**Background**
Small wafer fabs and university clean rooms wash 50.8 mm wafers in wet benches, then must rinse and dry them one cassette at a time. Floor-standing machines are too big for them. They need a benchtop spin rinse dryer for a single cassette.

We build wet-process equipment. In house we have machining, plastics and sheet-metal fabrication, welding and assembly. Regular suppliers do moulding, casting, forging, extrusion, thermoforming, metal spinning, springs, circuit boards and surface finishing.

**Goals**
- Rinse and dry one 25-wafer cassette (143 mm long, 4.76 mm pitch, 0.2 kg full) every 8 minutes, with spin speed adjustable up to 2,000 rpm.
- The same wet chamber must later take rotors up to 180 mm across.
- Only plastic may touch the wafers. No lubricant or rust may reach them, and they must come out without a charge that attracts dust.
- The cassette must stop upright, ready to slide out by hand.
- No spraying, spinning or heating unless the door is shut and sealed.
- Wearing parts in the wet space are changed from the front, on the bench.
- Volume is 300 machines a year. Factory cost is below 6,000 dollars, with tooling below 30,000 dollars in all.

**Constraints**
- Bench space with the door shut: 450 mm wide, 750 mm deep including cables, 700 mm high under a shelf.
- At most 60 kg, so that two people can lift it.
- One 120 V, 15 A single-phase outlet.
- Deionized water at 1.7 to 2.1 bar; rinsing uses 5 to 8 l/min.
- Nitrogen at 2.1 to 2.4 bar; drying uses at most 170 l/min.
- Both supplies join 9.53 mm tube ends. The drain is pipe of 41.3 mm outside and 31.8 mm bore.
- Instruments share the bench, so little vibration may reach it.

The designer's answer:

**What eight minutes and 2.1 bar demand**
I plan 60 s of rinsing, 10 s to blow the nozzles empty, 90 s of fast spinning and 210 s of slow drying. That is 370 s, and leaves 110 s for loading, spin-up and braking. The wafers sit 2.5 mm off the axis, so the rotor is balanced with a full cassette in it. With this rotor, the worst rotating load is then a forgotten cassette: 0.2 kg x 2.5 mm at 2,400 rpm gives 32 N. Every pneumatic part must work at 2.1 bar, the bottom of the supply range.

**One stack, leaning back 10 degrees**
A controller beside the bowl would need 305 mm for the door plus 296 mm for its plate, 601 mm against the 450 allowed. It therefore goes above, in a drawer over a shelf that keeps it dry. An upright axis loses too: the cassette would need 143 mm of free height above the machine, and the controller would move to the side again.

A level axis would leave water standing. Leaning back 10 degrees, the 195 mm deep bowl falls 34 mm to a drain at its rear, and the cassette rests against the rotor's back plate.

**A bowl sized by the next rotor**
From the axis outward I need 90 mm for the later rotor, about 12 mm of air, a 12.7 mm gas tube and 10 mm to the wall. That gives a bore of 248.4 mm.

The bowl is 316L: a rolled 1.9 mm shell between a turned ring and a turned back, welded and electropolished. A drawn bowl would need a press tool, and I keep the tooling money for small moulded parts.

**Holding wafers without steel**
The rotor is a 139.7 mm ring and a back plate joined by four rods. The cassette slides in through a gate in the ring. A bar above keeps the wafers in their slots when they are upside down. It wears a slit PTFE sleeve, 1.5 mm clear of the wafers, so they never meet metal.

**A drive with no grease in the bowl**
A belt would shorten the machine, but it brings dust, side pull and a second set of bearings. In line, the drive ends 472 mm behind the front panel, which the depth allows. So the rotor's hub sits directly on a 373 W motor, good for 1.42 N m at 2,500 rpm.

The hub runs in a dry PTFE lip at 3.8 m/s (30 mm diameter, 2,400 rpm). A ferrofluid seal stands behind it, and a weep hole between them drains what passes the lip. The hub is 17-4PH steel, hardened for the lip and magnetic for the ferrofluid. Braking at 4 N m puts 500 N on the key at the 8 mm shaft radius, or 12.5 MPa over 20 x 2 mm.

**Stopping upright on a budget**
A servo motor could stop upright by itself. The cost aim favours a plain brushed motor with a heart-shaped cam on its tail. A 28 mm piston presses a roller onto the cam until it rests in a V notch. At 2.1 bar the piston gives 129 N. Less 44 N of spring and about 13 N of drag, on a lever of at least 4.2 mm, that leaves 0.30 N m. I estimate the seals and brushes drag 0.12 N m.

**Eight sprays and one row of gas jets**
Eight moulded PVDF nozzles with 1.4 mm orifices and swirl vanes cover the row of wafers. Drying gas passes a 2.4 mm orifice, a heater and twelve 1.5 mm jets above the rotor. Heating 140 l/min by 80 K takes about 230 W, so a 375 W cartridge has room for losses. During the rinse a 21 l/min trickle leaves the jets at about 14 m/s and holds spray back. An ioniser points at the middle wafer.

Four piston valves switch water and gas. At 2.1 bar each piston gives 95 N against 64 N of spring and about 19 N of drag.

Fed without a restriction, the eight nozzles would draw about 220 l/min of purge gas at 2.4 bar, or 241 with the trickle, against the 170 allowed. A 2.2 mm bore under the purge valve's seat holds the purge to about 126 l/min, and both together to 147.

**A door that proves it is sealed**
A flat gasket needs a strong latch, and the latch proves nothing about the seal. I use an inflatable FKM ring on the window's plug. At its moulded size it is 1.7 mm clear of the bowl; inflated, it seals and grips. Its own pressure switch closes at 1.8 bar. Stop button, door switch and seal switch lie in series and feed the contactor for motor and heaters, and the water and drying valves.

The door opens 150 degrees. Because its hinge leans, the door's weight holds it shut or open.

**Floating works in a plastic cabinet**
Bowl, motor, panel and door ride together on an aluminium and steel frame with four rubber isolators. Apart from these, a soft grommet round the drain pipe, hoses and wires, nothing links them to the cabinet, and 1.65 mm is left on each side of the panel.

The cabinet is welded polypropylene. Its 6.35 mm sheet weighs 5.7 kg/m2; 1.5 mm steel would weigh about 12. It needs no mould, and its base is a tub that catches leaks.

**Sharing 15 amps**
Motor drive 4.4 A, bowl blankets 4.8 A, gas heater 3.1 A and power supplies 0.6 A come to 12.9 A.

**How 300 a year are made**
- The cabinet's polypropylene boards are routed or sawn, with 2 mm rebates that locate them for welding.
- Panels and boxes are laser-cut and bent; frame plates are milled from 6061.
- Most round wetted parts are turned. Heater body and gas tube are open at both ends so that they can be polished through.
- Nozzles and vanes, 2,400 of each a year, repay moulds. So does the door seal, whose U section cannot be cut from stock.
- Motor, shaft seals, heaters, ioniser, probe, filter, switches, solenoids, drive and power supplies are bought.

**Order of assembly**
1. Weld the base. Fit nozzles, heater and probe to the finished bowl.
2. Add seal housing, front mount and motor, then lip seal, hub and rotor through the mouth, then cam and positioner.
3. Add the frame and isolators, lower everything into the base and screw it from below.
4. Fit drain, inlets, front panel, door, valve panel and electric box.
5. Slide the shroud on from behind and the drawer in from the front; plug in the cables.

**Check against the brief**
- *Eight minutes:* the 370 s programme fits; dryness is to be tested.
- *2,000 rpm:* met by rating, 2,400 rpm.
- *Later rotors:* met; 203 mm pass under the gas tube. Their balance is to be tested.
- *Only plastic on wafers:* met, the bar's sleeve is PTFE.
- *No lubricant, rust or charge:* to be tested. Bearing grease and ferrofluid lie behind the lip seal, and the wetted metal is stainless.
- *Upright stop:* to be tested. The roller can land on the cam's tip; the controller then jogs the motor and tries again.
- *Interlock:* missed. An open door or a tube that has come off cuts motor, heaters and spray. A tube kinked fully shut between switch and door is not sensed, and if mains or gas fails or is switched off, the seal vents while the rotor is still braking. How long that takes is to be tested. Before release, a bolt must keep the door locked until the rotor stands still, even without power, and the seal switch must move onto the door; both are to be tested with mains cut, gas cut and the tube kinked. Still to be worked out are the bolt's place and what frees it at standstill, and the switch's port in the door and the way of its wires across the hinge.
- *Service from the front:* met for door seal and the bar's sleeve, which come off by hand with the door open. Not shown for the lip seal: it comes out through the mouth, but only after the hub, which drags fluid out of the ferrofluid seal. How that seal is refilled and the bowl kept clean must be worked out before release.
- *Size:* met, 385 mm wide over the side outlet, 615 high and about 660 deep with cables. Fully open, the door reaches about 250 mm past the left side.
- *Mass:* estimated at 50 kg, to be weighed.
- *Outlet:* missed in steady running. It takes 12.9 A, and the US code (NEC 210.23) allows one plug-in machine 12 A on a 15 A circuit, even if nothing else shares it. Spin-up at the drive's limit of 7.5 A instead of 4.8 A adds about 2.5 A and briefly makes 15.4 A, too much. The controller must therefore keep the blankets off until the rotor is up to speed, which leaves 10.6 A, and after that whenever the gas heater is on, which leaves at most 9.8 A; to be tested, together with dryness.
- *Water:* estimated at 5.9 to 6.6 l/min, to be tested.
- *Nitrogen:* about 150 l/min while drying and 147 during the purge, to be tested. About 30 ml of water lies between the valve and the nozzles' mouths. At the rinse's 0.1 l/s it leaves in under 1 s, and the rest of the 10 s is for the drops; whether they all go is to be tested.
- *Drain and tube ends:* met, with pipe of 41.3 x 31.8 mm and tube ends of 9.53 mm.
- *Vibration:* to be tested, above all whether the 1.65 mm gap suffices during spin-up and with an empty rotor.
- *Cost and tooling:* not costed; both sums must be drawn up against 6,000 and 30,000 dollars before release. The brushed motor, sheet cabinet and few moulds serve them.

The model still lacks two of the changes named above: the door bolt and the seal switch on the door.

design.py (build123d, millimetres) builds the pieces and their assembly, and ends with product, the parts list, where each made piece names the folder of its shop programs. Its other words: bodies: what moves as one, the first standing still; joins: how the copies of a body hold; joints: a tree, each at 0 in the pose drawn; stops: copies that meet at the end of a range; followers: pushed along until they touch; springs: their two ends; order: each copy with the way it comes from, and how far; show: about six seconds of the product at work; yearly: how many are made in a year; spec: the ratings, loads, sizes and flows of such a product; drives: what moves each axis; tools: tool points with their payload; harnesses: wires and cables with their ends, holds and runs, cut to length. Part 1 of 6:

FILE: design.py
"""Benchtop spin rinse dryer for one wafer cassette."""

import math

from build123d import *


# ---------------------------------------------------------------- sizes
# In the bowl's frame x runs across, v up the front panel from the spin axis, and a depth back from the panel's face.

TILT = 10
SIN, COS = math.sin(math.radians(TILT)), math.cos(math.radians(TILT))
CLEAR, SUNK_HEAD = {3: 3.4, 4: 4.5, 5: 5.5, 6: 6.6, 8: 9, 20: 20.5}, 2.24
PRESS_FIT, PILOT_FIT, SLIP_FIT, WELD_FIT = 0.02, 0.04, 0.1, 0.2
EDGE, LEAD_IN, CORNER_R, PORT_DEPTH = 0.5, 0.8, 2, 13
GASKET_T, GASKET_GAP = 1.5, 1.3  # flat gaskets are drawn free, and squeezed into the gap
G18, G14, G38 = 9.73, 13.16, 16.66  # ISO 228 pipe threads G1/8, G1/4, G3/8
PITCH = {3: 0.5, 4: 0.7, 5: 0.8, 6: 1, 8: 1.25, 11: 0.75, G18: 0.907, G14: 1.337, G38: 1.337}

# Cabinet
WIDTH, SKIN, BOARD = 356, 6.35, 9.53
INSIDE = WIDTH - 2 * SKIN
REBATE, REBATE_PLAY, REBATE_R = 2, 0.1, 3  # rebates locate the panels for welding
SKIRT_Z, SKIRT_D, FRONT_H, TOP_D, TOP_R = 133, 570, 489, 432, 4
TOE_D, TOE_H = 6, 22
RECESS, AXIS_H = 11, 197
ROOF_H = FRONT_H - SKIN
BACK_SLOPE = (SKIRT_D * COS - TOP_D) / (ROOF_H - SKIRT_D * SIN)
BACK_LEAN = math.degrees(math.atan(BACK_SLOPE)) - TILT
BACK_RUN, BACK_FOOT = math.hypot(1, BACK_SLOPE), 1
BACK_L = (ROOF_H + REBATE - SKIRT_D * SIN) * BACK_RUN
SLANT_WALL = SKIN * BACK_RUN + REBATE * BACK_SLOPE
VENT_FROM, VENT_TO, VENT_W, VENT_HS = 39, 192, 6.5, (430, 455.5)
BACK_VENTS = [(20, h) for h in (50, 75.5, 230, 255.5)]  # air for the motor and the electric box
PIN_HOLE, PIN_D, PIN_DEPTH = (9, 400), 5, 3
SHELF_H = 369
SHELF_V = SHELF_H + SKIN - AXIS_H
SHELF_D = TOP_D + (ROOF_H - SHELF_H) * BACK_SLOPE - (SKIN - REBATE) * BACK_RUN
DRAWER_DEPTH, DRAWER_PLAY, TUNNEL_W, TUNNEL_H, TUNNEL_R = 9, 0.6, 272, 100, 2.5
DRAWER_W, RUNNER_H, RUNNER_L, GUIDE_H, DRAWER_TRAVEL = INSIDE - 2 * DRAWER_PLAY, 32, 390, 12.7, 300  # runners and guides
GUIDE_AT = RUNNER_H + DRAWER_PLAY + GUIDE_H / 2
DRAWER_SCREWS = [(-40, 18), (40, 18)]
CATCH_X, CATCH_H, CATCH_WASHER, CATCH_NOTCH, CATCH_ACCESS = -148, 13, (4.3, 25, 1.5), (14, 6), 13  # a washer on the drawer meets a screw's head on the shelf
SHELF_SCREW_HEAD = 8.5
SHELF_SCREW_AT = CATCH_X, RECESS + DRAWER_DEPTH + RUNNER_L + BOARD - DRAWER_TRAVEL - SHELF_SCREW_HEAD / 2
FINGER_D, FINGER_X, FINGER_V = 25.4, 153, 242
PED_W, PED_FRONT, PED_BACK, PED_R, DECK_R = 279, 36, 519, 2, 2
PED_D, PED_Y, WALL_H = PED_BACK - PED_FRONT, (PED_FRONT + PED_BACK) / 2, SKIRT_Z + REBATE
FLOOR_W, FLOOR_D = PED_W - 2 * (BOARD - REBATE), PED_D - 2 * (BOARD - REBATE)
WALL_X = (PED_W - BOARD) / 2
LEAK_SLOT, LEAK_AT = (60, 14), (70, 19)  # passes the 25 l/min of a parted hose with the tub half full
DECK_FRONT, DECK_BACK, DECK_Z = 4, 561, SKIRT_Z + BOARD
WELL, WELL_R, BAY, BAY_AT = (230, 455), 6, (36, 104), (109, 182)  # the gas filter comes out through the bay
INSERT = 6, 9.5  # M5 heat-set insert
RAIL, RAIL_FRONT, RIGHT_RAIL_FRONT, RAIL_BACK, RAIL_SCREW_H = 19.05, 23, 67, 550, 11.5
DECK_W = INSIDE - 0.5  # the shroud's side play
RAIL_X, RAIL_FOOT = (DECK_W - RAIL) / 2, DECK_Z - REBATE
LEDGE_FRONT, LEDGE_BACK, LEDGE_Z = 70, 540, RAIL_FOOT + RAIL + GUIDE_H / 2  # the shroud's ledges ride on the rails
SHROUD_SCREW_YS, RAIL_Z = (263, 503), RAIL_FOOT + RAIL_SCREW_H
OUTLET_Y, OUTLET_HOLE, OUTLET_SPACER_D, OUTLET_PROUD = 32, 13.5, 13, 7
OUTLET_X, OUTLET_SCREW_X, OUTLET_SCREW_YS, OUTLET_SCREW_DEPTH, OUTLET_BACK = 150, 145.5, (45, 58), 12, 65
COUPLING_L, COUPLING_THREAD_L, COLLET_AT, COLLET_BITE = 21, 7, 4, 0.3  # the coupling ends just inside the shroud
PLUG_IN_D, PLUG_IN_DEPTH = 6, 17  # a stem for push-in connectors, ISO 14743
OUTLET_SPACER_L = WIDTH / 2 + OUTLET_PROUD - OUTLET_X - COUPLING_L
DECK_TIES = {  # x, y, turn
    "right deck": (136, 240, -90), "hinge": (-126, 90, 180), "left deck": (-138, 220, 90), "rear left": (-20, 520, 0), "rear right": (95, 520, 0)}
CABLE_X, PLUG_Z, CABLE_WINDOW_AT, CABLE_WINDOW = -115, 215, (-95, 329), (90, 56)
HATCH, HATCH_AT, HATCH_R = (80, 140), (CABLE_X, 85), 8  # a hand reaches mains inlet, control plug and breaker through it
BAFFLES, BAFFLE_FROM, BAFFLE_TO, BAFFLE_GAP = [(-68, 0), (-160, 18)], 12, 180, 1.5  # the left one stands higher, over the rail
HATCH_ROOF_AT = 168
INLET_X, GAS_INLET_Z, WATER_INLET_Z, INLET_THREAD = 92, 66, 106, 20
INLET_TUBE, INLET_STUB, INLET_HEX, INLET_REACH = 9.53, 25, 6, 22  # 3/8 in tube end
INLET_FLATS, INLET_BORE, INLET_PITCH, INLET_RELIEF, INLET_CHAMFERS = 25.4, 7, 1.5, (17.8, 3), (1, 0.3)
MAINS_H, MAINS_CUT, MAINS_CUT_R, MAINS_SCREWS = 24, (27.4, 19.8), 2.5, [(-20, 0), (20, 0)]  # IEC 60320 C14 cut-out
MAINS_BLADE, MAINS_PIN, MAINS_PINS = 25, (2, 4), {"L": (-7, -2), "PE": (0, 2), "N": (7, -2)}  # seen into the mouth of a C14, earth up
MAINS_KEY = 4.5  # the two corners beside the earth pin are bevelled
BREAKER_AT, BREAKER, BREAKER_CUT, BREAKER_DEPTH, BREAKER_PITCH = (119, 20), (32, 18), (28, 14), 30, 16

# Frame
ISOLATOR_D, ISOLATOR_H, ISOLATOR_SLOT = 30, 20, 13  # slots in the base plate centre the front panel in the shroud
ISOLATORS = [(x, y) for y in (100, 450) for x in (-93, 93)]
BASE_W, BASE_FRONT, BASE_BACK, BASE_T, BASE_R = 220, 53, 468, 9.53, 8
BASE_Z = BOARD + ISOLATOR_H + BASE_T
CHEEK_T, CHEEK_FRONT, CHEEK_TOP_V, CHEEK_FOOT_YS, CHEEK_SCREW_VS = 9.53, 225, 2, (243, 346, 450), (-10, -32)
CHEEK_HOLE_DEPTH, CHEEK_NOSE, CHEEK_TAIL = 15, 3, 4
MOUNT_BOLT_DEPTH, MOUNT_WASHER, CHEEK_SLOT_L = 18, (6.4, 12, 1.6), 18
CHEEK_SILL_YS, CHEEK_SILL_Z, CHEEK_LINTEL_V, CHEEK_WEBS, CHEEK_WINDOW_R = (275, 430), 75, -45, (25, 22), 15
POST_D, POST_X, POST_Y = 15.875, 95, 66
BRACKET_T, BRACKET_W, BRACKET_TOP_V, BRACKET_Z, BRACKET_END, BRACKET_GAP = 3.04, 226, -82, 160, 80, 4
TEE_L, TEE_W, TEE_H, TEE_PORT_H, TEE_SCREWS, TEE_SCREW_DEPTH = 40, 19.05, 25.4, 16, [(-12, 0), (12, 0)], 10

# Bowl
BOWL_ID, BOWL_T, BOWL_DEPTH = 248.4, 1.9, 195  # wall and depth
BOWL_R = BOWL_ID / 2 + BOWL_T
PANEL_W, PANEL_T, PANEL_LOW, PANEL_HIGH = 340, 3.42, -183, 170
BREAK_T, FLANGE_D, FLANGE_T, MOUTH_D, SHELL_SEAT = 3.18, 292, 12.7, 255, 3
FLANGE_FRONT = PANEL_T + BREAK_T
FLANGE_BACK = FLANGE_FRONT + FLANGE_T
FLANGE_PCD, PANEL_SCREW_ANGLES, BRACKET_SCREW_ANGLES = 276, range(0, 360, 60), (225, 250, 290, 315)
BACK_T, BACK_SPIGOT, WELD_LIP, HUB_HOLE, GAS_HOLE = 12.7, 6.35, 2.5, 36, 14
BACK_TAP_DEPTH, REGISTER_GAP, MOUTH_LEAD_IN = {5: 8.5, 6: 10}, 0.2, (2, 1.5)
SHELL_FROM, SHELL_TO = FLANGE_BACK - SHELL_SEAT, BOWL_DEPTH + BACK_SPIGOT
SUMP, SUMP_WALL, SUMP_DEPTH, SUMP_LOW, SUMP_FLOOR, SUMP_MOUTH = 63.5, 1.6, 167.5, -188, -177, 54
SUMP_IN, SUMP_MOUTH_R, PROBE_HOLE, BOSS_D = SUMP - 2 * SUMP_WALL, 8, 15, 25.4
WEIR_DEPTH, WEIR_H, WEIR_NOTCH, PROBE_DEPTH, PROBE_V, BOSS_L = 172, 24, 5, 153, -165, 14
DRAIN_OD, DRAIN_ID, DRAIN_V, DRAIN_THREAD, DRAIN_L = 41.3, 31.8, -160, 40, 350  # 1-5/8 x 1-1/4 in pipe
DRAIN_PITCH, DRAIN_RELIEF, DRAIN_GASKET, DRAIN_SQUEEZE = 1.5, (40.5, 3), (38.2, 1.5), 0.3
SOCKET_D, SOCKET_L, SOCKET_SEAT, GROMMET_HOLE = 50.8, 30, 12, 56
BLANKET_FROM, BLANKET_L, BLANKET_ARC, BLANKET_T, BLANKET_ANGLE = 32, 152, 89, 1.5, 116  # 6 x 7.75 in

# Spray manifold at one o'clock
SPRAY_ANGLE, SPRAY_W, SPRAY_H, SPRAY_FROM, SPRAY_L, SPRAY_PORT_H = 30, 31.75, 22.2, 26, 173, 12.5
PAD_R, PAD_L, PAD_T, PAD_TAP_DEPTH, STRAP_T = 136, 146, 12.7, 7.5, 1.9
NOZZLES = [(0, 13.5 + 17 * k) for k in range(8)]
NOZZLE_HOLE, NOZZLE_WELD_HOLE, NOZZLE_BORES, NOZZLE_MOUTH, NOZZLE_HEX, NOZZLE_THREAD_L = 11, 13, (2.7, 2.3), 4.2, 8, 7
NOZZLE_ORIFICE, VANE_SEAT, VANE_L, VANE_GRIP, VANE_SLOT, VANE_ANGLE = 1.4, 3.1, 3, 0.06, (1.7, 1.1), 30  # eight cones of 50 degrees, 6.4 l/min from a 2 bar supply
NOZZLE_HEX_H, NOZZLE_TIP, SPRAY_GALLERY = 5, PAD_R + GASKET_GAP - BOWL_ID / 2 + 1, 8
NOZZLE_D, NOZZLE_NOSE, NOZZLE_LAND, NOZZLE_POINT, NOZZLE_GATE_FLAT = 7.5, (6, 1), 0.8, 0.6, 4.2
NOZZLE_THROAT, VANE_LEAD_IN, VANE_BARB_D, VANE_BARB_L = NOZZLE_TIP - (NOZZLE_MOUTH - NOZZLE_ORIFICE) / 2, 0.15, 3.3, 0.6
SPRAY_SCREWS = [(x, y) for y in (6, 73, 140) for x in (-11, 11)]

# Nitrogen manifold with its heater on the bowl's back, and the ioniser high on its left
HEATER_V, HEATER_BAR, HEATER_L, HEATER_FLANGE_T, HEATER_SCREW_X, HEATER_PORT = 108, 38.1, 118, 6.35, 26, 96
HEATER_FLANGE, HEATER_FLANGE_R, CARTRIDGE_THREAD_L, THERMOSTAT_DEPTH = (66, 42), 8, 15, 7
HEATER_BORE, THERMOSTAT_AT, BOWL_EARTH = 15, (-9, 45), (78, 22)
BODY_SCREWS, BODY_SCREW_DEPTH = [(x, y) for y in (-14.5, 14.5) for x in (-14.5, 14.5)], 10
CORE_SEAT, CORE_L, CORE_BORE, CORE_ROOT, CORE_NOSE, CORE_PORT, CORE_PORT_AT, PLENUM = 25, 78, 9.53, 14, 13, 6, 7, (22, 10)
CORE_GROOVE, CORE_LEAD, CORE_FLAT = 4, 6, 7.3  # 0.7 m of groove: with the body at 75 C, 150 l/min leave at about 100 C
CARTRIDGE_L, CARTRIDGE_HEATED = 108, 65  # only the length that lies in the core is wound
IONISER_ANGLE, IONISER_DEPTH = 40, 100  # it points down at the middle wafer
IONISER_REACH, IONISER_THREAD_L, IONISER_L, IONISER_LEAD_X, IONISER_NOSE, IONISER_BORE = 17, 12, 55, 8.5, 12, 4
BOSS_SPIGOT, BOSS_SPIGOT_L, BOSS_HOLE = 22, 2, 22.4
GAS_TUBE_D, GAS_TUBE_WALL, GAS_TUBE_L, GAS_PLUG_HEAD, GAS_PLUG_SPIGOT = 12.7, 1.2, 180, 3, 6  # 1/2 in tube
GAS_PLUG_THREAD, GAS_PLUG_TAP_DEPTH, GAS_PLUG_RELIEF, GAS_PLUG_SLOT = 11, 7.2, (10, 1.3), (1, 1.5)
GAS_TUBE_BORE = GAS_TUBE_D - 2 * GAS_TUBE_WALL
JET_D, JETS = 1.5, [8 + 10.5 * k for k in range(12)]  # at 140 l/min, jets and core hold back 0.5 bar, which closes the heater's switch
DRIP_D, DRIP_AT = 2, 157  # the tube's lowest place in the bowl
STANDPIPE_D, STANDPIPE_BORE, STANDPIPE_L, STANDPIPE_COLLAR = 7.6, 6, 42, 2  # its collar lies between the tube's end and the core's nose

# Rotor
ROTOR_D, ROTOR_FRONT, ROTOR_RING_T = 139.7, 25, 6.35
ROTOR_BACK, ROTOR_BACK_T = 173, 9.53  # takes a 25-slot cassette 143 long, with wafers from depth 44.2 to 158.5
GATE_R, GATE_TOP, GATE_WAIST, GATE_FOOT = 45.5, (48, 29), (46, -5), (34.5, -35)
GATE_ANGLES, GATE_CORNER_R = (47, -62), 2.5
GUIDE_D, GUIDES = 6.35, [(s * x, v) for x, v in ((39, 31), (26, -38.5)) for s in (-1, 1)]
GUIDE_PROUD, GUIDE_NOSE_R, WELD_SUNK = 1, 2, 1
WAFER_D, WAFER_OFFSET, WAFER_GAP = 50.8, 2.5, 1.5
BAR_D, BAR_BEND, BAR_END_V, BAR_SEAT_R = 9.525, 10, 58, 4
SLEEVE_D, SLEEVE_BORE, SLEEVE_SLIT, SLEEVE_PLAY = 11.1, 9.3, 1.6, 0.5  # its free bore grips the bar
BAR_V, BAR_FRONT = WAFER_D / 2 - WAFER_OFFSET + WAFER_GAP + SLEEVE_D / 2, ROTOR_FRONT + ROTOR_RING_T
SLEEVE_L = ROTOR_BACK - BAR_FRONT - BAR_BEND - SLEEVE_PLAY
BALANCE_D, BALANCE_PCD, BALANCE_DEPTH = 15, 120, 3.1  # they balance both planes with a full cassette, 0.2 kg at the wafers' offset
RING_BALANCE_ANGLES, BACK_BALANCE_ANGLES = (56, 74, 106, 124), (90,)
PILOT_D, ROTOR_PCD, ROTOR_BOLT_ANGLES = 44.5, 63.5, (45, 135, 235, 305)  # uneven, so that the rotor fits only upright to the cam

# Drive
DRIVE_D, DRIVE_T, HUB_D, HUB_END = 82, 9.5, 30, 237
SHAFT_D, SHAFT_TIP, JOURNAL_D, TAIL_D, TAIL_FLAT = 16, 197, 17, 14, 6
KEY, KEY_L, KEY_DEPTH, KEYWAY_R = 5, 25, 215, 10.3  # DIN 6885 A
HUB_FLOOR, HUB_RELIEF, HUB_LEAD_IN = SHAFT_TIP - ROTOR_BACK - 2, (21.6, 4), (3, 5)
BOLT_L, BOLT_HEAD, BOLT_HEAD_L, BOLT_RING_Z, BOLT_RELIEF = 37, 14, 17, -4, (4.7, 2)
BOLT_SOCKET = (5, 5, 7)  # across flats, depth, depth of the chip room
HOUSING_D, HOUSING_FROM, HOUSING_PCD, HOUSING_ANGLES = 101.6, BOWL_DEPTH + BACK_T, 82, (0, 90, 180, 270)
LIP_SEAL, FERRO_SEAL, REGISTER_D, REGISTER_H = (42, 7), (47, 12), 56, 2
WEEP_ROOM, WEEP_D, WEEP_AT, WEEP_ANGLE = (42, 1), 3, 9, 255
SHAFT_SPACER_D, TAIL_SPACER_D = 23, 22
MOUNT, MOUNT_R, MOUNT_HORN, MOUNT_FROM, FRONT_MOUNT_T, REAR_MOUNT_T = 114.3, 5, (54, 93), 230, 15.88, 12.7
FERRO_FROM = MOUNT_FROM + REGISTER_H - FERRO_SEAL[1]
MOTOR_D, MOTOR_L, MOTOR_PILOT_H, ARMATURE_D = 101.6, 175, 3, 58
MOTOR_FROM = MOUNT_FROM + FRONT_MOUNT_T
MOTOR_TO = MOTOR_FROM + MOTOR_L
MOTOR_SCREWS = [(-36, 0), (36, 0)]
BEARING = (17, 24.4, 40, 12)  # 6203: bore, inner ring, outside, width
WAVE_SPRING, SEAL_CAP_GAP = (35, 39.6, 2), 0.8  # bore, outside and fitted height; the gap takes up plate, seal and motor as they come
MOUNT_HOLE, HEAD_SEAT, HOUSING_SCREW_SUNK, MOTOR_SCREW_SUNK = BEARING[2] - 5, {5: 9.5, 6: 11}, 10, 5.5
TIE_D, TIE_DRAW, TIES = 9.525, 0.3, [(x, v) for v in (-46, 46) for x in (-46, 46)]
TAIL = MOTOR_TO + REAR_MOUNT_T
WHEEL_AT, WHEEL_D, WHEEL_T, WHEEL_SLOTS, WHEEL_SLOT, INDEX_R, INDEX_D = 7, 76, 1.21, 30, (9, 3.6), 29, 3
CAM_STEP, CAM_FLAT, CAM_T, CAM_AT, CAM_HUB, CAM_HOLE = 4.8, 17, 6, 19, 26, 11
CAM_NOTCH, CAM_NOTCH_SLOPE, CAM_NOTCH_R = 1.51, 20, 3.175
CAM_PCD, CAM_HOLE_ANGLES, TAIL_THREAD_L = 40, (232, 270, 308), 18
TACH_V, TACH_W, TACH_L, TACH_SCREW_X, PCB_T = -45, 48, 44, 18, 1.6
TACH_NOTCH_W, TACH_SCREW_DEPTH, SENSOR_AT = 60, 8, (50, 14)

# Upright positioner
ROLLER = (5, 8.5, 16, 5)  # 625
STROKE, RAM_BORE, RAM_ROD, RAM_RECESS = 17, 28, 12, (24, 0.8)  # 0.38 N m and more on the cam, 0.25 at the supply switch's 1.9 bar; seals and brushes drag about 0.12
RAM_LEG, RAM_LEG_END, RAM_LEG_R, RAM_SLOT, RAM_ROD_PLAY, RAM_SCREW_SUNK = (16, 6), 16, 6, (19, 5.2), 0.06, 7
FORK_W, FORK_END, FORK_ROOT = ROLLER[3] + 0.6, -5.5, ROLLER[2] / 2 + 1
ROLLER_V = CAM_FLAT - CAM_NOTCH + ROLLER[2] / 2 / math.cos(math.radians(CAM_NOTCH_SLOPE)) + STROKE
RAM_W, RAM_DEEP, RAM_LOW, RAM_FLOOR, RAM_TOP, RAM_CAP_T, RAM_PISTON_H = 50, 37, 50, 62, 102, 6.35, 8
RAM_SPRING = {"wire": 1.6, "outer": 25, "active_coils": 4, "free_length": 54}  # 25 N when withdrawn, 44 at full stroke; the O-ring drags about 13
RAM_SCREWS = [(x, v) for v in (60, 84) for x in (-19, 19)]
RAM_CAP_SCREWS, RAM_TAP_DEPTH = [(x, y) for y in (-12, 12) for x in (-19, 19)], 10

# Door; heights stand out from the panel's face
DOOR_D, DOOR_BORE, DOOR_FLAT, DOOR_BACK, DOOR_FRONT, DOOR_EDGE_R, DOOR_INNER_R = 305, 197, 144.5, 4.9, 21.5, 5, 3
DOOR_PCD, DOOR_SCREW_ANGLES, DOOR_SCREW_SEAT = 241.3, (45, 135, 225, 315), 15.5
WINDOW_D, WINDOW_PLAY, WINDOW_FRONT, WINDOW_STEP = 262, 0.6, 11.5, 1.5
NECK_D, PLUG_D, PLUG_FROM, PLUG_END, PLUG_EDGE = 234, 243, -3.5, -18.5, 1
SEAL_ID, SEAL_OD, SEAL_FROM, SEAL_TO = 228, 245, -6.5, -15
SEAL_TREAD, SEAL_LIP, SEAL_FLARE, SEAL_RS = 2, 1.5, 0.3, (0.8, 1.5)
TREAD_PLAY = 0.5  # a side: only the lips rub in the channel, so the vented seal draws back by itself
SEAL_MIDDLE = (SEAL_FROM + SEAL_TO) / 2
FEED_ANGLE, FEED_OUT, FEED_HOLE, FEED_HOLE_D = 215, 14.5, (-151, -98), 6
FEED_R, FEED_D, FEED_L, FEED_THREAD_L, RISER_D, FEED_SEAT_D = 110.5, 3.6, 45, 13, 3, 7.2
LEAF_T, LEAF_H, LEAF_ROOT, LEAF_CUT_R = 1.9, 152.4, 112, 132
HINGE_X, HINGE_OUT, HINGE_BAR, PIVOT_D = -151, 14.3, 9.525, 4
PIVOT_HOLE, PIVOT_DEPTH, PIVOT_L, PIVOT_THREAD_L, PIVOT_CHAMFER, PIVOT_SLOT = PIVOT_D + SLIP_FIT, 12, 10, 18, 0.7, (1, 1.5)
DOOR_SWING, SWITCH_THREAD, SWITCH_PITCH = 150, 10, 0.75
HINGE_T, LEAF_KNEE, LEAF_LIP, LEAF_MITRE = 2.66, 21.6, 17, 5  # at the door's full swing the leaf's lip lies flat on the bumpers
BUMPER_D, BUMPER_H, BUMPER_R = 9.5, 3.6, 1
LEAF_BACK = DOOR_BACK - LEAF_T
HANDLE_X, HANDLE_OUT, HANDLE_TIP, HANDLE_R = 155, 32, 140.5, 5
LEAF_PCD, LEAF_SCREW_ANGLES, LEAF_TAP_DEPTH = 283, (-27, -15, 15, 27), 12.5
BLOCK, BLOCK_L, BLOCK_V, BLOCK_EDGE = 12.7, 21, 84, 0.5
BLOCK_TAP_DEPTH = 9.2
BUMPERS, DOOR_STOP_AT, DOOR_SWITCH_AT = [(-164, -55), (-164, 55)], (146, -52), (147, 54)  # stop and switch

# Front panel's controls
LAMP_X, LAMP_VS, LAMP_HOLE = -143, (162, 145.3, 128.6), 8
BUTTON_X, BUTTON_V, BUTTON_HOLE, BUTTON_TRAVEL = 139, -144, 22.3, 3
MONITOR_AT, MONITOR, MONITOR_CUT = (130.5, 146.5), (75, 47), (62, 36)

# Controller
PLATE_W, PLATE_H, PLATE_T, PLATE_V, PLATE_R = 296, 101.6, 1.9, 230, 4
PLATE_SCREWS = [(x, v) for v in (187.5, 272.5) for x in (-142, 142)]
STEP_XS, STEP_LAMP_V, STEP_LAMP_HOLE = (-112, -80.5, -49), 233, 6.4
THUMB_V, THUMB, THUMB_CUT = 209.5, (31.2, 24.5), (27, 21.5)
DISPLAY_AT, DISPLAY, DISPLAY_CUT = (-79, 255.5), (61, 26), (56, 22)
KEY_ATS, KEY_HOLE, KEY_TRAVEL = [(-120.5, 255.5), (74.5, 255.5)], 6.4, 1
KNOB_XS, KNOB_V, POT_BUSH = (-3.5, 29.5, 62.5), 209, 10
METER_AT, METER, METER_CUT = (30, 255.5), (52, 22), (47, 18)
PADDLE_X, POWER_V, MODE_V, PADDLE, PADDLE_CUT, PADDLE_SWING = 110.5, 206.7, 258.3, (32, 21), (28, 17), 20
FUSE_ATS, FUSE_HOLE = [(95.2, 230), (125.8, 230)], 12.7
CHASSIS_W, CHASSIS_D, CHASSIS_H, CHASSIS_LIP, SHEET, RETURN = 269, 260, 95, 16, 1.52, 14
CHASSIS_STUDS = [(x, 10) for x in (-96, 13, 84)]
LID_SCREWS = [(x, y) for y in (30, 230) for x in (-126, 126)]
LOGIC, LOGIC_AT, DRIVE_UNIT, DRIVE_UNIT_AT, SUPPLY_AT = (140, 130), (-48, 138), (92, 110), (73, 193), (73, 100)
CONTROL_SOCKET, CHASSIS_EARTH, STANDOFF_H, CHASSIS_LIFT = (-95, 58), (-5, 225), 8, 1
CPC_HOLE, CPC_SCREWS = 32, [(-15, -15), (15, 15)]  # 28-pin circular socket
CHASSIS_VENT, CHASSIS_VENT_GRID, CHASSIS_VENT_AT = (58, 3), (70, 9, 2, 5), (175, 60)  # far from the fuse holders and every mains terminal
STANDOFF_HOLE, CLINCH_HOLE, PCB_HOLE, COVER_INSET = 4.2, 5.4, 3.2, 1  # for self-clinching M3 and M4 fasteners

# Poppet valves
VALVE_L, VALVE_W, VALVE_H, HEAD_H, VALVE_LID_T = 76, 38.1, 40, 30, 9.53
VALVE_DOWEL, VALVE_DOWELS, DOWEL_DEPTH = (4, 16), [(-32.5, 0), (32.5, 0)], 8  # they hold the stem guides over the seats
STATIONS, VALVE_SCREWS = [(-15, 0), (15, 0)], [(x, y) for y in (-13, 13) for x in (-32, 32)]
GALLERY_H, SEAT_H, OUTLET_H, FLOW_D, CHAMBER, TAP_X = 11, 21, 30.5, 6.4, (46, 16), 20
SEAT_D, THROAT_H, TAP_D, VENT_D, CHAMBER_R = 10, 17.5, 3, 2, 7
SWITCH_PORT_DEPTH, PILOT_PORT_DEPTH, IONISER_PORT = 9, 7, (-18, VALVE_W / 2, OUTLET_H)
DRY_D, TRICKLE_D, IONISER_ORIFICE = 2.4, 0.9, 0.9  # the first two pass 150 and 21 l/min at 2.4 bar; the third gives the ioniser 9 of the 150
ORIFICE = 3, 3  # the trickle's insert
PURGE_D = 2.2  # passes 126 l/min at 2.4 bar, which makes 147 with the trickle
POPPET_BORE, POPPET_STEM, POPPET_LIFT, HEAD_FLOOR, PILOT_H, STEM_WEEP_H = 26, 10, 3, 14, 16.6, 7
POPPET_PLAY, POPPET_NOSE, POPPET_SHOULDER, POPPET_UNDER = 0.15, (6, 0.9), 9.6, 16
HEAD_Z = VALVE_H + GASKET_GAP
LID_Z = HEAD_Z + HEAD_H
SPRING_POCKET, SPRING_SEAT, LID_POCKET = 15, HEAD_Z + 19, 6
VALVE_SPRING = {"wire": 1.5, "outer": 14, "active_coils": 5, "free_length": 28}  # 50 N shut, 64 open; the supply takes 10 of it, and the rings drag 19

# O-rings by bore and cord
WINDOW_RING, FEED_RING, HOUSING_RING, HEATER_RING, CAP_RING = (206, 2), (4, 1.5), (62, 2), (18, 2), (30, 1.5)
BODY_RING, SEAT_RING, SEAT_GROOVE, SEAT_GROOVE_W = (28, 2), (5, 1.5), 5.1, 1.6
SQUEEZED, GROOVE_W = 0.75, {1.5: 2, 2: 2.6}
RAM_RING, STEM_RING, POPPET_RING = (24, 2), (7, 1.5), (22, 2)
RAM_GROOVE, STEM_GROOVE, POPPET_GROOVE = 24.5, 7.4, 22.5  # sliding rings are squeezed by an eighth
BOLT_RING, FERRO_RING, PORT_RING = (11, 1.5), (43, 2), (17, 1.5)
BOLT_GROOVE, FERRO_GROOVE = 11.6, 43.8  # fixed ones by a fifth

# Valve panel on the right and electric box on the left, by the product's y and z
VALVE_PANEL_X, VALVE_PANEL_T, VALVE_PANEL_R = INLET_X - GALLERY_H, 2.66, 10
VALVE_PANEL_YS, VALVE_PANEL_ZS, VALVE_FOOT_X = (292, 388, 474), (262, 352), 150
VALVE_FEET, PANEL_EARTH = [(124, 299), (144, 376), (144, 460)], (128, 322)
HOSE_TAB, HOSE_TAB_AT = (22, 20), (484, 215)
GAS_VALVE_AT, WATER_VALVE_AT, BANK_AT, BANK_SCREW_X, BANK_PITCH = (330, 235), (434, 325), (426, 172), 43, 12.5
FILTER_D, FILTER_FROM, FILTER_L, FILTER_CLIP_YS = 38, 130, 110, (158, 212)
EBOX_X, EBOX_Y, EBOX_W, EBOX_H, EBOX_DEEP = -78, 400, 210, 245, 72
EBOX_FEET = [(u, w) for u in (-70, 70) for w in (46, 66)]
EBOX_COVER_SCREWS = [(u, h) for h in (35, 225) for u in (-96.5, 96.5)]
EBOX_VENT, EBOX_VENT_GRID, EBOX_VENT_ATS = (46, 3), (56, 10, 3, 3), [(0, 45), (0, 215)]
EBOX_GROMMETS, EBOX_HOLE = [(80, 146), (42, 136), (-85, 35)], 20
RELAY, RELAY_AT, RAIL_AT, DIN_L, EARTH_AT = (130, 80), (22, 62), 182, 176, (0, 122)
LUG_T, LOCK_WASHER_T = 0.8, 0.5
DIN_SCREWS = [(-80, RAIL_AT), (80, RAIL_AT)]
TERMINAL_W, TERMINAL_FROM, TERMINAL_DEEP, BRIDGE_PIN, BRIDGE_PIN_L, BRIDGE_HEAD = 5.2, 22.6, 48, (2, 3), 12, (5, 3)
FUSE_BLOCK_W, FUSE_BLOCK_X = 6.2, -64
FUSE_AMPS = {"Controller fuse": 7, "Blanket fuse": 6.3, "Gas heater fuse": 4}
RAIL_UNITS = {  # width, height, depth, poles
    **dict.fromkeys(FUSE_AMPS, (FUSE_BLOCK_W, 58, 60, 1)), "Contactor": (36, 80, 64, 4), "Solenoid supply": (36, 80, 62, 4),
    "Terminal block": (TERMINAL_W, 52, TERMINAL_DEEP, 1), "Earth block": (TERMINAL_W, 52, TERMINAL_DEEP, 1), "End stop": (TERMINAL_W, 46, 36, 0)}
RAIL_UNIT_XS = {name: FUSE_BLOCK_X + k * FUSE_BLOCK_W for k, name in enumerate(FUSE_AMPS, -1)} | {"Contactor": -36, "Solenoid supply": 1}
END_STOP_X = -76
TERMINAL_ROW = ["Earth block", *5 * ["Terminal block"], *2 * ["Earth block"], "End stop"]  # 2 to 4 are neutral and bridged, 5 and 6 the armature's

# Headers of the three boards: JST series, place, turn, and the nets from pin 1 on
VALVE_NETS = ["TRICKLE", "DRY", "PURGE", "RINSE", "SEAL", "UPRIGHT"]
POWER_NETS = ["GAS_HEAT", "BOWL_HEAT", "RUN", "IONISE"]
SENSE_NETS = ["START", "READY", "GAS_OK", "WATER_OK"]
TACH_NETS = ["+5V", "GND", "TACH", "INDEX"]
CONTROL_NETS = [*TACH_NETS, *VALVE_NETS, *POWER_NETS, *SENSE_NETS]
BCD_NETS, DIGIT_NETS = ["BCD1", "BCD2", "BCD4", "BCD8"], [f"DIGIT{n}" for n in range(1, 10)]
LOGIC_HEADERS = {
    "J1": ("PHD", (-44, 45), 0, CONTROL_NETS),
    "J2": ("XH", (52, -5), 90, ["+5V", "GND", "SPEED", "GND"]),
    **{f"J{3 + k}": ("PH", (-50 + 21 * k, -55), 0, BCD_NETS + DIGIT_NETS[3 * k:3 * k + 3]) for k in range(3)},
    "J6": ("PH", (-31, -22), 0, ["+5V", "GND", "DATA", "CLOCK", "LOAD"]),
    "J7": ("PH", (-40, -38), 0, ["ADVANCE", "GND", "LED1", "GND", "LED2", "GND", "LED3", "GND"]),
    "J8": ("PH", (46, -55), 0, [net for n in (1, 2, 3) for net in ("GND", f"KNOB{n}", "+5V")]),
    "J9": ("XH", (46, -40), 0, ["METER", "GND", "SILENCE", "GND", "MANUAL", "GND", "AUTO"]),
}
RELAY_HEADERS = {
    "J1": ("PHD", (-54, 10), 90, CONTROL_NETS),
    "J2": ("XH", (-38, 26), 90, ["+24V", "GND", "SEALED", "RUN_LOW"]),
    "J3": ("XH", (-21, -33), 0, ["SEALED", "DRY_LOW", "PURGE_LOW", "RINSE_LOW", "+24V", "TRICKLE_LOW", "SEAL_LOW", "UPRIGHT_LOW", "SEALED", "GAS_OK_IN"]),
    "J4": ("XH", (36, -33), 0, ["+24V", "START_IN", "SEALED", "GND", "GAS_HEAT_LOW", "+24V", "READY_IN", "+24V", "GND", "WATER_OK_IN"]),
    "J5": ("PH", (-47, -33), 0, TACH_NETS),
    "J6": ("VH full", (-11, 28), 0, ["L_BOWL_RUN", None, "L_GAS_RUN", None, "N"]),
    "J7": ("VH", (14, 28), 0, ["L_GAS", "N"]),
    "J8": ("VH", (36, 28), 0, ["L_BOWL", "N"]),
    "J9": ("XH", (57, -10), 90, ["SEALED", "IONISE_LOW"]),
}
TACH_HEADERS = {
    "J1": ("PH side", (8, 15), 180, TACH_NETS),
    "J2": ("PH side", (-12, 15), 180, ["INDEX_LED", "INDEX_EYE", "GND"]),
}

# ---------------------------------------------------------------- frames

FRONT = Pos(0, 0, SKIRT_Z) * Rot(-TILT, 0, 0)
BOWL = FRONT * Pos(0, RECESS, AXIS_H)
ORIGIN, FLIP = Location(), Rot(0, 180, 0)


def aimed(point, way, x=None):
    """A place at point whose z axis points along way."""
    return Location(Plane(point, x_dir=x, z_dir=way))


def fore(x=0, v=0, depth=0):
    """A place in the bowl's frame that faces the operator."""
    return BOWL * Pos(x, depth, v) * Rot(90, 0, 0)


def aft(x=0, v=0, depth=0):
    """A place in the bowl's frame that faces the rear."""
    return fore(x, v, depth) * FLIP


def rightward(x, y=0, z=0):
    return aimed((x, y, z), (1, 0, 0), (0, 1, 0))


def rearward(x, y, z):
    return aimed((x, y, z), (0, 1, 0), (-1, 0, 0))


def lean(depth, height):
    """y and z, from the shroud's lower front corner, of a point given along its leaning front."""
    return depth * COS + height * SIN, height * COS - depth * SIN


def side_view(depth, v):
    """The product's y and z of a point in the bowl's frame."""
    y, z = lean(RECESS + depth, AXIS_H + v)
    return y, SKIRT_Z + z


def circle_of(pcd, angles):
    return [(pcd / 2 * math.cos(math.radians(a)), pcd / 2 * math.sin(math.radians(a))) for a in angles]


def spots(frame, points, z=0, turn=ORIGIN):
    return [frame * Pos(x, y, z) * turn for x, y in points]


def corners(size, inset=5, at=(0, 0)):
    return [(at[0] + i * (size[0] / 2 - inset), at[1] + j * (size[1] / 2 - inset)) for j in (-1, 1) for i in (-1, 1)]


SPRAY = BOWL * Rot(0, SPRAY_ANGLE, 0) * Pos(0, SPRAY_FROM, PAD_R)
HEATER = aft(0, HEATER_V, HOUSING_FROM + HEATER_FLANGE_T)
IONISER = BOWL * Rot(0, -IONISER_ANGLE, 0) * Pos(0, IONISER_DEPTH, BOWL_R - BOSS_SPIGOT_L)
TEE = Pos(0, POST_Y, BRACKET_Z) * FLIP
RAM = BOWL * Pos(0, TAIL + CAM_AT, 0)
PLATE = fore(depth=DRAWER_DEPTH - PLATE_T)
DRAWER = BOWL * Pos(0, DRAWER_DEPTH, SHELF_V)
CHASSIS = DRAWER * Pos(0, 0, CHASSIS_LIFT)
GAS_VALVE, WATER_VALVE, BANK = (rightward(VALVE_PANEL_X, *at) for at in (GAS_VALVE_AT, WATER_VALVE_AT, BANK_AT))
EBOX = aimed((EBOX_X, EBOX_Y, DECK_Z), (-1, 0, 0), (0, -1, 0))
DRAIN_Z = side_view(0, DRAIN_V)[1] - (PED_BACK - BOARD / 2 - side_view(0, DRAIN_V)[0]) * SIN / COS

# ---------------------------------------------------------------- features

CUT = Mode.SUBTRACT


def post(d, z0, z1, at=((0, 0),), mode=Mode.ADD):
    with Locations(*[(x, y, (z0 + z1) / 2) for x, y in at]):
        Cylinder(d / 2, abs(z1 - z0), mode=mode)


def bore(d, z0, z1, at=((0, 0),)):
    post(d, z0, z1, at, CUT)


def block(size, z0, z1, at=((0, 0),), r=0, mode=Mode.ADD):
    with BuildSketch(Plane.XY.offset(z0), mode=Mode.PRIVATE) as outline:
        with Locations(*at):
            RectangleRounded(*size, r) if r else Rectangle(*size)
    extrude(outline.sketch, z1 - z0, mode=mode)


def hexagon(flats, z0, z1, mode=Mode.ADD):
    with BuildSketch(Plane.XY.offset(z0), mode=Mode.PRIVATE) as outline:
        RegularPolygon(flats / 2, 6, major_radius=False)
    extrude(outline.sketch, z1 - z0, mode=mode)


def drill(d, depth, way, *points):
    """Holes that enter at points on a face that looks along way."""
    with Locations(*[aimed(point, way) for point in points]):
        Cylinder(d / 2, depth, align=(Align.CENTER, Align.CENTER, Align.MAX), mode=CUT)


def countersink(thread, places):
    """Through holes for ISO 10642 screws."""
    with Locations(*places):
        CounterSinkHole(CLEAR[thread] / 2, SUNK_HEAD * thread / 2, counter_sink_angle=90)


def stub(d, length, way, *points):
    """Pins that stand on points of a face that looks along way."""
    with Locations(*[aimed(point, way) for point in points]):
        Cylinder(d / 2, length, align=(Align.CENTER, Align.CENTER, Align.MIN))


def turned(*profile, mode=Mode.ADD):
    """Revolves a profile of (diameter, z) about z."""
    with BuildSketch(Plane.XZ, mode=Mode.PRIVATE) as half:
        Polygon(*[(d / 2, z) for d, z in profile], align=None)
    revolve(half.sketch, Axis.Z, mode=mode)


def lead_in(d, z, size, at=((0, 0),)):
    """A 45 degree chamfer on the mouth of a hole that opens toward +z."""
    with Locations(*[(x, y, z) for x, y in at]):
        Cone(d / 2, d / 2 + size, size, align=(Align.CENTER, Align.CENTER, Align.MAX), mode=CUT)


def face_groove(ring_bore, cord, z, way):
    """The groove of a face O-ring, which is squeezed by a quarter."""
    inner, outer, floor = ring_bore - 0.35 * cord, ring_bore + 2.35 * cord, z + way * SQUEEZED * cord
    turned((inner, z), (outer, z), (outer, floor), (inner, floor), mode=CUT)


def groove_ends(ring, z):
    half = GROOVE_W[ring[1]] / 2
    return z - half, z + half


def ring_groove(root, crest, z0, z1):
    turned((root, z0), (crest, z0), (crest, z1), (root, z1), mode=CUT)


def rebate(start, end, wall):
    """The outline of a rebate, by the middle line and the thickness of the panel that stands in it."""
    run = Vector(end) - Vector(start)
    with BuildSketch(mode=Mode.PRIVATE) as outline:
        with Locations(Vector(start) + run / 2):
            RectangleRounded(run.length + 2 * REBATE_R, wall + 2 * REBATE_PLAY, REBATE_R, rotation=math.degrees(math.atan2(run.Y, run.X)))
    return outline.sketch


def rebates(lines, z):
    """Cuts rebates from z upward."""
    for line in lines:
        extrude(Pos(0, 0, z) * rebate(*line), REBATE, mode=CUT)


def folded(plane, t, *points):
    """The section of a sheet along its middle line, bent at an inside radius of one thickness."""
    with BuildSketch(plane, mode=Mode.PRIVATE) as section:
        with BuildLine():
            FilletPolyline(*points, radius=1.5 * t)
        trace(line_width=t)
    return section.sketch


def tray(width, length, height, near_wall):
    """A sheet tray from y = 0: side walls with returned rims, a far wall, a near wall, and relieved corners."""
    x, top, mid, relief = (width - SHEET) / 2, height - SHEET / 2, SHEET / 2, 2.5 * SHEET
    rim = width / 2 - RETURN
    sides = folded(Plane.XZ.offset(-relief), SHEET, (-rim, top), (-x, top), (-x, mid), (x, mid), (x, top), (rim, top))
    extrude(sides, length - 2 * relief, dir=(0, 1, 0))
    ends = folded(Plane.YZ, SHEET, (mid, near_wall), (mid, mid), (length - mid, mid), (length - mid, height))
    extrude(ends, width / 2 - relief, both=True)


def barbs(cut, panel_t):
    """The two catches of a unit that snaps into a rectangular cut-out."""
    with BuildSketch(Plane.YZ, mode=Mode.PRIVATE) as catch:
        for s in (-1, 1):
            Polygon((s * (cut[1] / 2 - 1), -panel_t), (s * (cut[1] / 2 + 0.5), -panel_t), (s * (cut[1] / 2 - 1), -panel_t - 8), align=None)
    extrude(catch.sketch, 4, both=True)

# ---------------------------------------------------------------- base and shroud

END_WALL_REBATES = [((-FLOOR_W / 2, BOARD / 2), (FLOOR_W / 2, BOARD / 2), BOARD), *[((x, 0), (x, WALL_H), BOARD) for x in (-WALL_X, WALL_X)]]
SIDE_WALL_REBATES = [((-FLOOR_D / 2, BOARD / 2), (FLOOR_D / 2, BOARD / 2), BOARD)]
TUB_REBATES = [*[((-PED_W / 2, y), (PED_W / 2, y), BOARD) for y in (PED_FRONT + BOARD / 2, PED_BACK - BOARD / 2)],
               *[((x, PED_Y - FLOOR_D / 2), (x, PED_Y + FLOOR_D / 2), BOARD) for x in (-WALL_X, WALL_X)]]
RAIL_REBATES = [((x, front), (x, RAIL_BACK), RAIL) for x, front in ((-RAIL_X, RAIL_FRONT), (RAIL_X, RIGHT_RAIL_FRONT))]
SIDE_REBATES = [(lean(0, SHELF_H + SKIN / 2), lean(SHELF_D - SKIN * BACK_SLOPE, SHELF_H + SKIN / 2), SKIN),
                (*[lean(RECESS + DRAWER_DEPTH + BOARD + run, SHELF_H + SKIN + GUIDE_AT) for run in (0, RUNNER_L)], GUIDE_H),
                (*[(y, LEDGE_Z - SKIRT_Z) for y in (LEDGE_FRONT, LEDGE_BACK)], GUIDE_H),
                (*[lean(TOP_D - SKIN * BACK_RUN / 2 + (ROOF_H - h) * BACK_SLOPE, h) for h in (SKIRT_D * SIN - SKIN, FRONT_H)], SKIN)]
TOP_REBATES = [((-WIDTH / 2, TOP_D - SLANT_WALL / 2), (WIDTH / 2, TOP_D - SLANT_WALL / 2), SLANT_WALL),
               *[((x, 0), (x, TOP_D), SKIN) for x in ((SKIN - WIDTH) / 2, (WIDTH - SKIN) / 2)]]
SHELF_ON_BACK = (SHELF_H + SKIN / 2 - SKIRT_D * SIN) * BACK_RUN + (SKIN - REBATE / 2) * BACK_SLOPE
BACK_REBATES = [((-WIDTH / 2, SHELF_ON_BACK), (WIDTH / 2, SHELF_ON_BACK), SLANT_WALL),
                *[((x, BAFFLE_FROM + up), (x, BAFFLE_TO + up), SKIN) for x, up in BAFFLES], (*[(x, HATCH_ROOF_AT) for x, _ in BAFFLES], SKIN)]
RUNNER_REBATES = [((x, 0), (x, RUNNER_H), BOARD) for x in ((BOARD - DRAWER_W) / 2, (DRAWER_W - BOARD) / 2)]
CROSSBAR_REBATES = [((CHASSIS_D + BOARD / 2, 0), (CHASSIS_D + BOARD / 2, RUNNER_H), BOARD)]
OUTLET_SCREWS = [(OUTLET_SCREW_X, y) for y in OUTLET_SCREW_YS]
DECK_INSERTS = VALVE_FEET + [(EBOX_X - w, EBOX_Y - u) for u, w in EBOX_FEET]


def make_pedestal_floor():
    with BuildPart() as floor:
        block((FLOOR_W, FLOOR_D), 0, BOARD, [(0, PED_Y)])
        countersink(8, spots(ORIGIN, ISOLATORS, 0, FLIP))
    return floor.part


def make_pedestal_front():
    with BuildPart() as wall:
        block((PED_W, WALL_H), 0, BOARD, [(0, WALL_H / 2)])
        fillet(wall.edges().filter_by(Axis.Y).group_by(Axis.Z)[-1], PED_R)
        rebates(END_WALL_REBATES, 0)
    return wall.part


def make_pedestal_back():
    with BuildPart() as wall:
        add(make_pedestal_front())
        bore(GROMMET_HOLE, 0, BOARD, [(0, DRAIN_Z)])
        bore(CLEAR[INLET_THREAD], 0, BOARD, [(-INLET_X, GAS_INLET_Z), (-INLET_X, WATER_INLET_Z)])
        with BuildSketch(), Locations(LEAK_AT):
            SlotOverall(*LEAK_SLOT)
        extrude(amount=BOARD, mode=CUT)
    return wall.part


def make_pedestal_side():
    with BuildPart() as wall:
        block((FLOOR_D, WALL_H), 0, BOARD, [(0, WALL_H / 2)])
        rebates(SIDE_WALL_REBATES, 0)
    return wall.part


def make_deck():
    with BuildPart() as deck:
        block((DECK_W, DECK_BACK - DECK_FRONT), 0, BOARD, [(0, (DECK_FRONT + DECK_BACK) / 2)])
        fillet(deck.edges().filter_by(Axis.X).group_by(Axis.Z)[-1].sort_by(Axis.Y)[0], DECK_R)
        block(WELL, 0, BOARD, [(0, PED_Y)], WELL_R, CUT)
        block(BAY, 0, BOARD, [BAY_AT], WELL_R, CUT)
        rebates(TUB_REBATES, 0)
        rebates(RAIL_REBATES, BOARD - REBATE)
        countersink(4, spots(ORIGIN, OUTLET_SCREWS, 0, FLIP))
        bore(INSERT[0], 0, BOARD, DECK_INSERTS)
        bore(3, 0, BOARD, [(x + a, y + b) for x, y, turn in DECK_TIES.values() for a, b in circle_of(2 * TIE_MOUNT_HOLE[1], [turn + 90])])
    return deck.part


def rail(front):
    with BuildPart() as bar:
        block((RAIL_BACK - front, RAIL), 0, RAIL, [((front + RAIL_BACK) / 2, RAIL / 2)])
        bore(5, 0, RAIL, [(y, RAIL_SCREW_H) for y in SHROUD_SCREW_YS])
    return bar.part


def make_left_rail():
    return rail(RAIL_FRONT)


def make_right_rail():
    return rail(RIGHT_RAIL_FRONT)


def make_outlet_block():
    """Takes the side outlet's coupling and its feed, and the pull of a hose on them."""
    with BuildPart() as bar:
        block((OUTLET_BACK - RAIL_FRONT, RAIL), 0, RAIL, [((RAIL_FRONT + OUTLET_BACK) / 2, RAIL / 2)])
        bore(G18, 0, RAIL, [(OUTLET_Y, RAIL_Z - DECK_Z)])
        drill(4, OUTLET_SCREW_DEPTH, (0, -1, 0), *[(y, 0, RAIL - OUTLET_X + x) for x, y in OUTLET_SCREWS])
    return bar.part


def shroud_side(rebate_z):
    high = ROOF_H + REBATE
    with BuildPart() as side:
        with BuildSketch():
            Polygon((TOE_D, 0), (SKIRT_D, 0), lean(TOP_D - REBATE * BACK_SLOPE, high), lean(0, high), lean(0, TOE_H), align=None)
            with Locations(*[lean((VENT_FROM + VENT_TO) / 2, h) for h in VENT_HS]):
                SlotOverall(VENT_TO - VENT_FROM, VENT_W, rotation=-TILT, mode=CUT)
        extrude(amount=SKIN)
        rebates(SIDE_REBATES, rebate_z)
        bore(CLEAR[5], 0, SKIN, [(y, RAIL_Z - SKIRT_Z) for y in SHROUD_SCREW_YS])
    return side.part


def make_left_side():
    with BuildPart() as side:
        add(shroud_side(SKIN - REBATE))
        bore(PIN_D, SKIN - PIN_DEPTH, SKIN, [lean(*PIN_HOLE)])
    return side.part


def make_right_side():
    with BuildPart() as side:
        add(shroud_side(0))
        bore(OUTLET_HOLE, 0, SKIN, [(OUTLET_Y, RAIL_Z - SKIRT_Z)])
    return side.part


def make_shroud_top():
    with BuildPart() as top:
        block((WIDTH, TOP_D), 0, SKIN, [(0, TOP_D / 2)])
        fillet(top.edges().filter_by(Axis.Y).group_by(Axis.Z)[-1], TOP_R)
        rebates(TOP_REBATES, 0)
    return top.part


def make_shroud_back():
    with BuildPart() as back:
        with BuildSketch(Plane.YZ):
            Polygon((BACK_FOOT, 0), (BACK_L, 0), (BACK_L + SKIN * BACK_SLOPE, SKIN), (BACK_FOOT, SKIN), align=None)
        extrude(amount=INSIDE / 2 + REBATE, both=True)
        rebates(BACK_REBATES, SKIN - REBATE)
        with BuildSketch():
            with Locations(*BACK_VENTS):
                SlotOverall(VENT_TO - VENT_FROM, VENT_W)
            with Locations(CABLE_WINDOW_AT):
                SlotOverall(*CABLE_WINDOW)
        extrude(amount=SKIN, mode=CUT)
        block(HATCH, 0, SKIN, [HATCH_AT], HATCH_R, CUT)
        bore(CATCH_ACCESS, 0, SKIN, [(CATCH_X, (SHELF_H + SKIN + CATCH_H - SKIRT_D * SIN) * BACK_RUN + SKIN * BACK_SLOPE / 2)])
    return back.part


def bay_depth(up):
    """From the shroud's back to just short of the electric box, so far up the back."""
    slope = math.radians(BACK_LEAN)
    return (SKIRT_D - EBOX_Y - EBOX_W / 2 - BAFFLE_GAP - up * math.sin(slope)) / math.cos(slope)


def make_baffle():
    """Two of them and a roof wall in the bay between hatch and electric box, so that a hand there reaches nothing live or driven."""
    foot = BAFFLE_FROM + (bay_depth(BAFFLE_FROM) - SKIN) * math.tan(math.radians(BACK_LEAN))  # its lower edge is level
    with BuildPart() as baffle:
        with BuildSketch():
            Polygon(*[(up, SKIN - REBATE) for up in (BAFFLE_FROM, BAFFLE_TO)], *[(up, bay_depth(up)) for up in (BAFFLE_TO, foot)], align=None)
        extrude(amount=SKIN)
    return baffle.part


def make_hatch_roof():
    (right, _), (left, _) = BAFFLES
    with BuildPart() as roof:
        block((right - left - SKIN, SKIN), SKIN - REBATE, round(bay_depth(HATCH_ROOF_AT + SKIN)), [((left + right) / 2, HATCH_ROOF_AT)])
    return roof.part


def make_shroud_ledge():
    with BuildPart() as ledge:
        block((LEDGE_BACK - LEDGE_FRONT, GUIDE_H), 0, BOARD, [((LEDGE_FRONT + LEDGE_BACK) / 2, 0)])
    return ledge.part


def make_shelf():
    with BuildPart() as shelf:
        with BuildSketch(Plane.YZ):
            Polygon((0, 0), (SHELF_D, 0), (SHELF_D - SKIN * BACK_SLOPE, SKIN), (0, SKIN), align=None)
        extrude(amount=INSIDE / 2 + REBATE, both=True)
        bore(5, 0, SKIN, [SHELF_SCREW_AT])
    return shelf.part


def make_drawer_front():
    height = ROOF_H - SHELF_H - SKIN - DRAWER_PLAY
    with BuildPart() as front:
        block((DRAWER_W, height), 0, BOARD, [(0, height / 2)])
        block((TUNNEL_W, 2 * TUNNEL_H), 0, BOARD, r=TUNNEL_R, mode=CUT)
        rebates(RUNNER_REBATES, 0)
        bore(FINGER_D, 0, BOARD, [(s * FINGER_X, FINGER_V - SHELF_V) for s in (-1, 1)])
        bore(4, 0, BOARD, [(x, v - SHELF_V) for x, v in PLATE_SCREWS])
    return front.part


def make_drawer_side():
    with BuildPart() as side:
        block((RUNNER_L - BOARD + 2 * REBATE, RUNNER_H), 0, BOARD, [((RUNNER_L + BOARD) / 2, RUNNER_H / 2)])
        rebates(CROSSBAR_REBATES, BOARD - REBATE)
    return side.part


def drawer_bar(width):
    """A bar across the drawer, with a notch that passes the shelf's screw."""
    block((width, RUNNER_H), 0, BOARD, [(0, RUNNER_H / 2)])
    block((CATCH_NOTCH[0], 2 * CATCH_NOTCH[1]), 0, BOARD, [(-CATCH_X, 0)], TUNNEL_R, CUT)


def make_drawer_crossbar():
    with BuildPart() as bar:
        drawer_bar(DRAWER_W - 2 * (BOARD - REBATE))
        bore(CLEAR[3], 0, BOARD, DRAWER_SCREWS)
    return bar.part


def make_drawer_back():
    with BuildPart() as back:
        drawer_bar(DRAWER_W)
        rebates(RUNNER_REBATES, 0)
        bore(4, 0, BOARD, [(-CATCH_X, CATCH_H)])
    return back.part
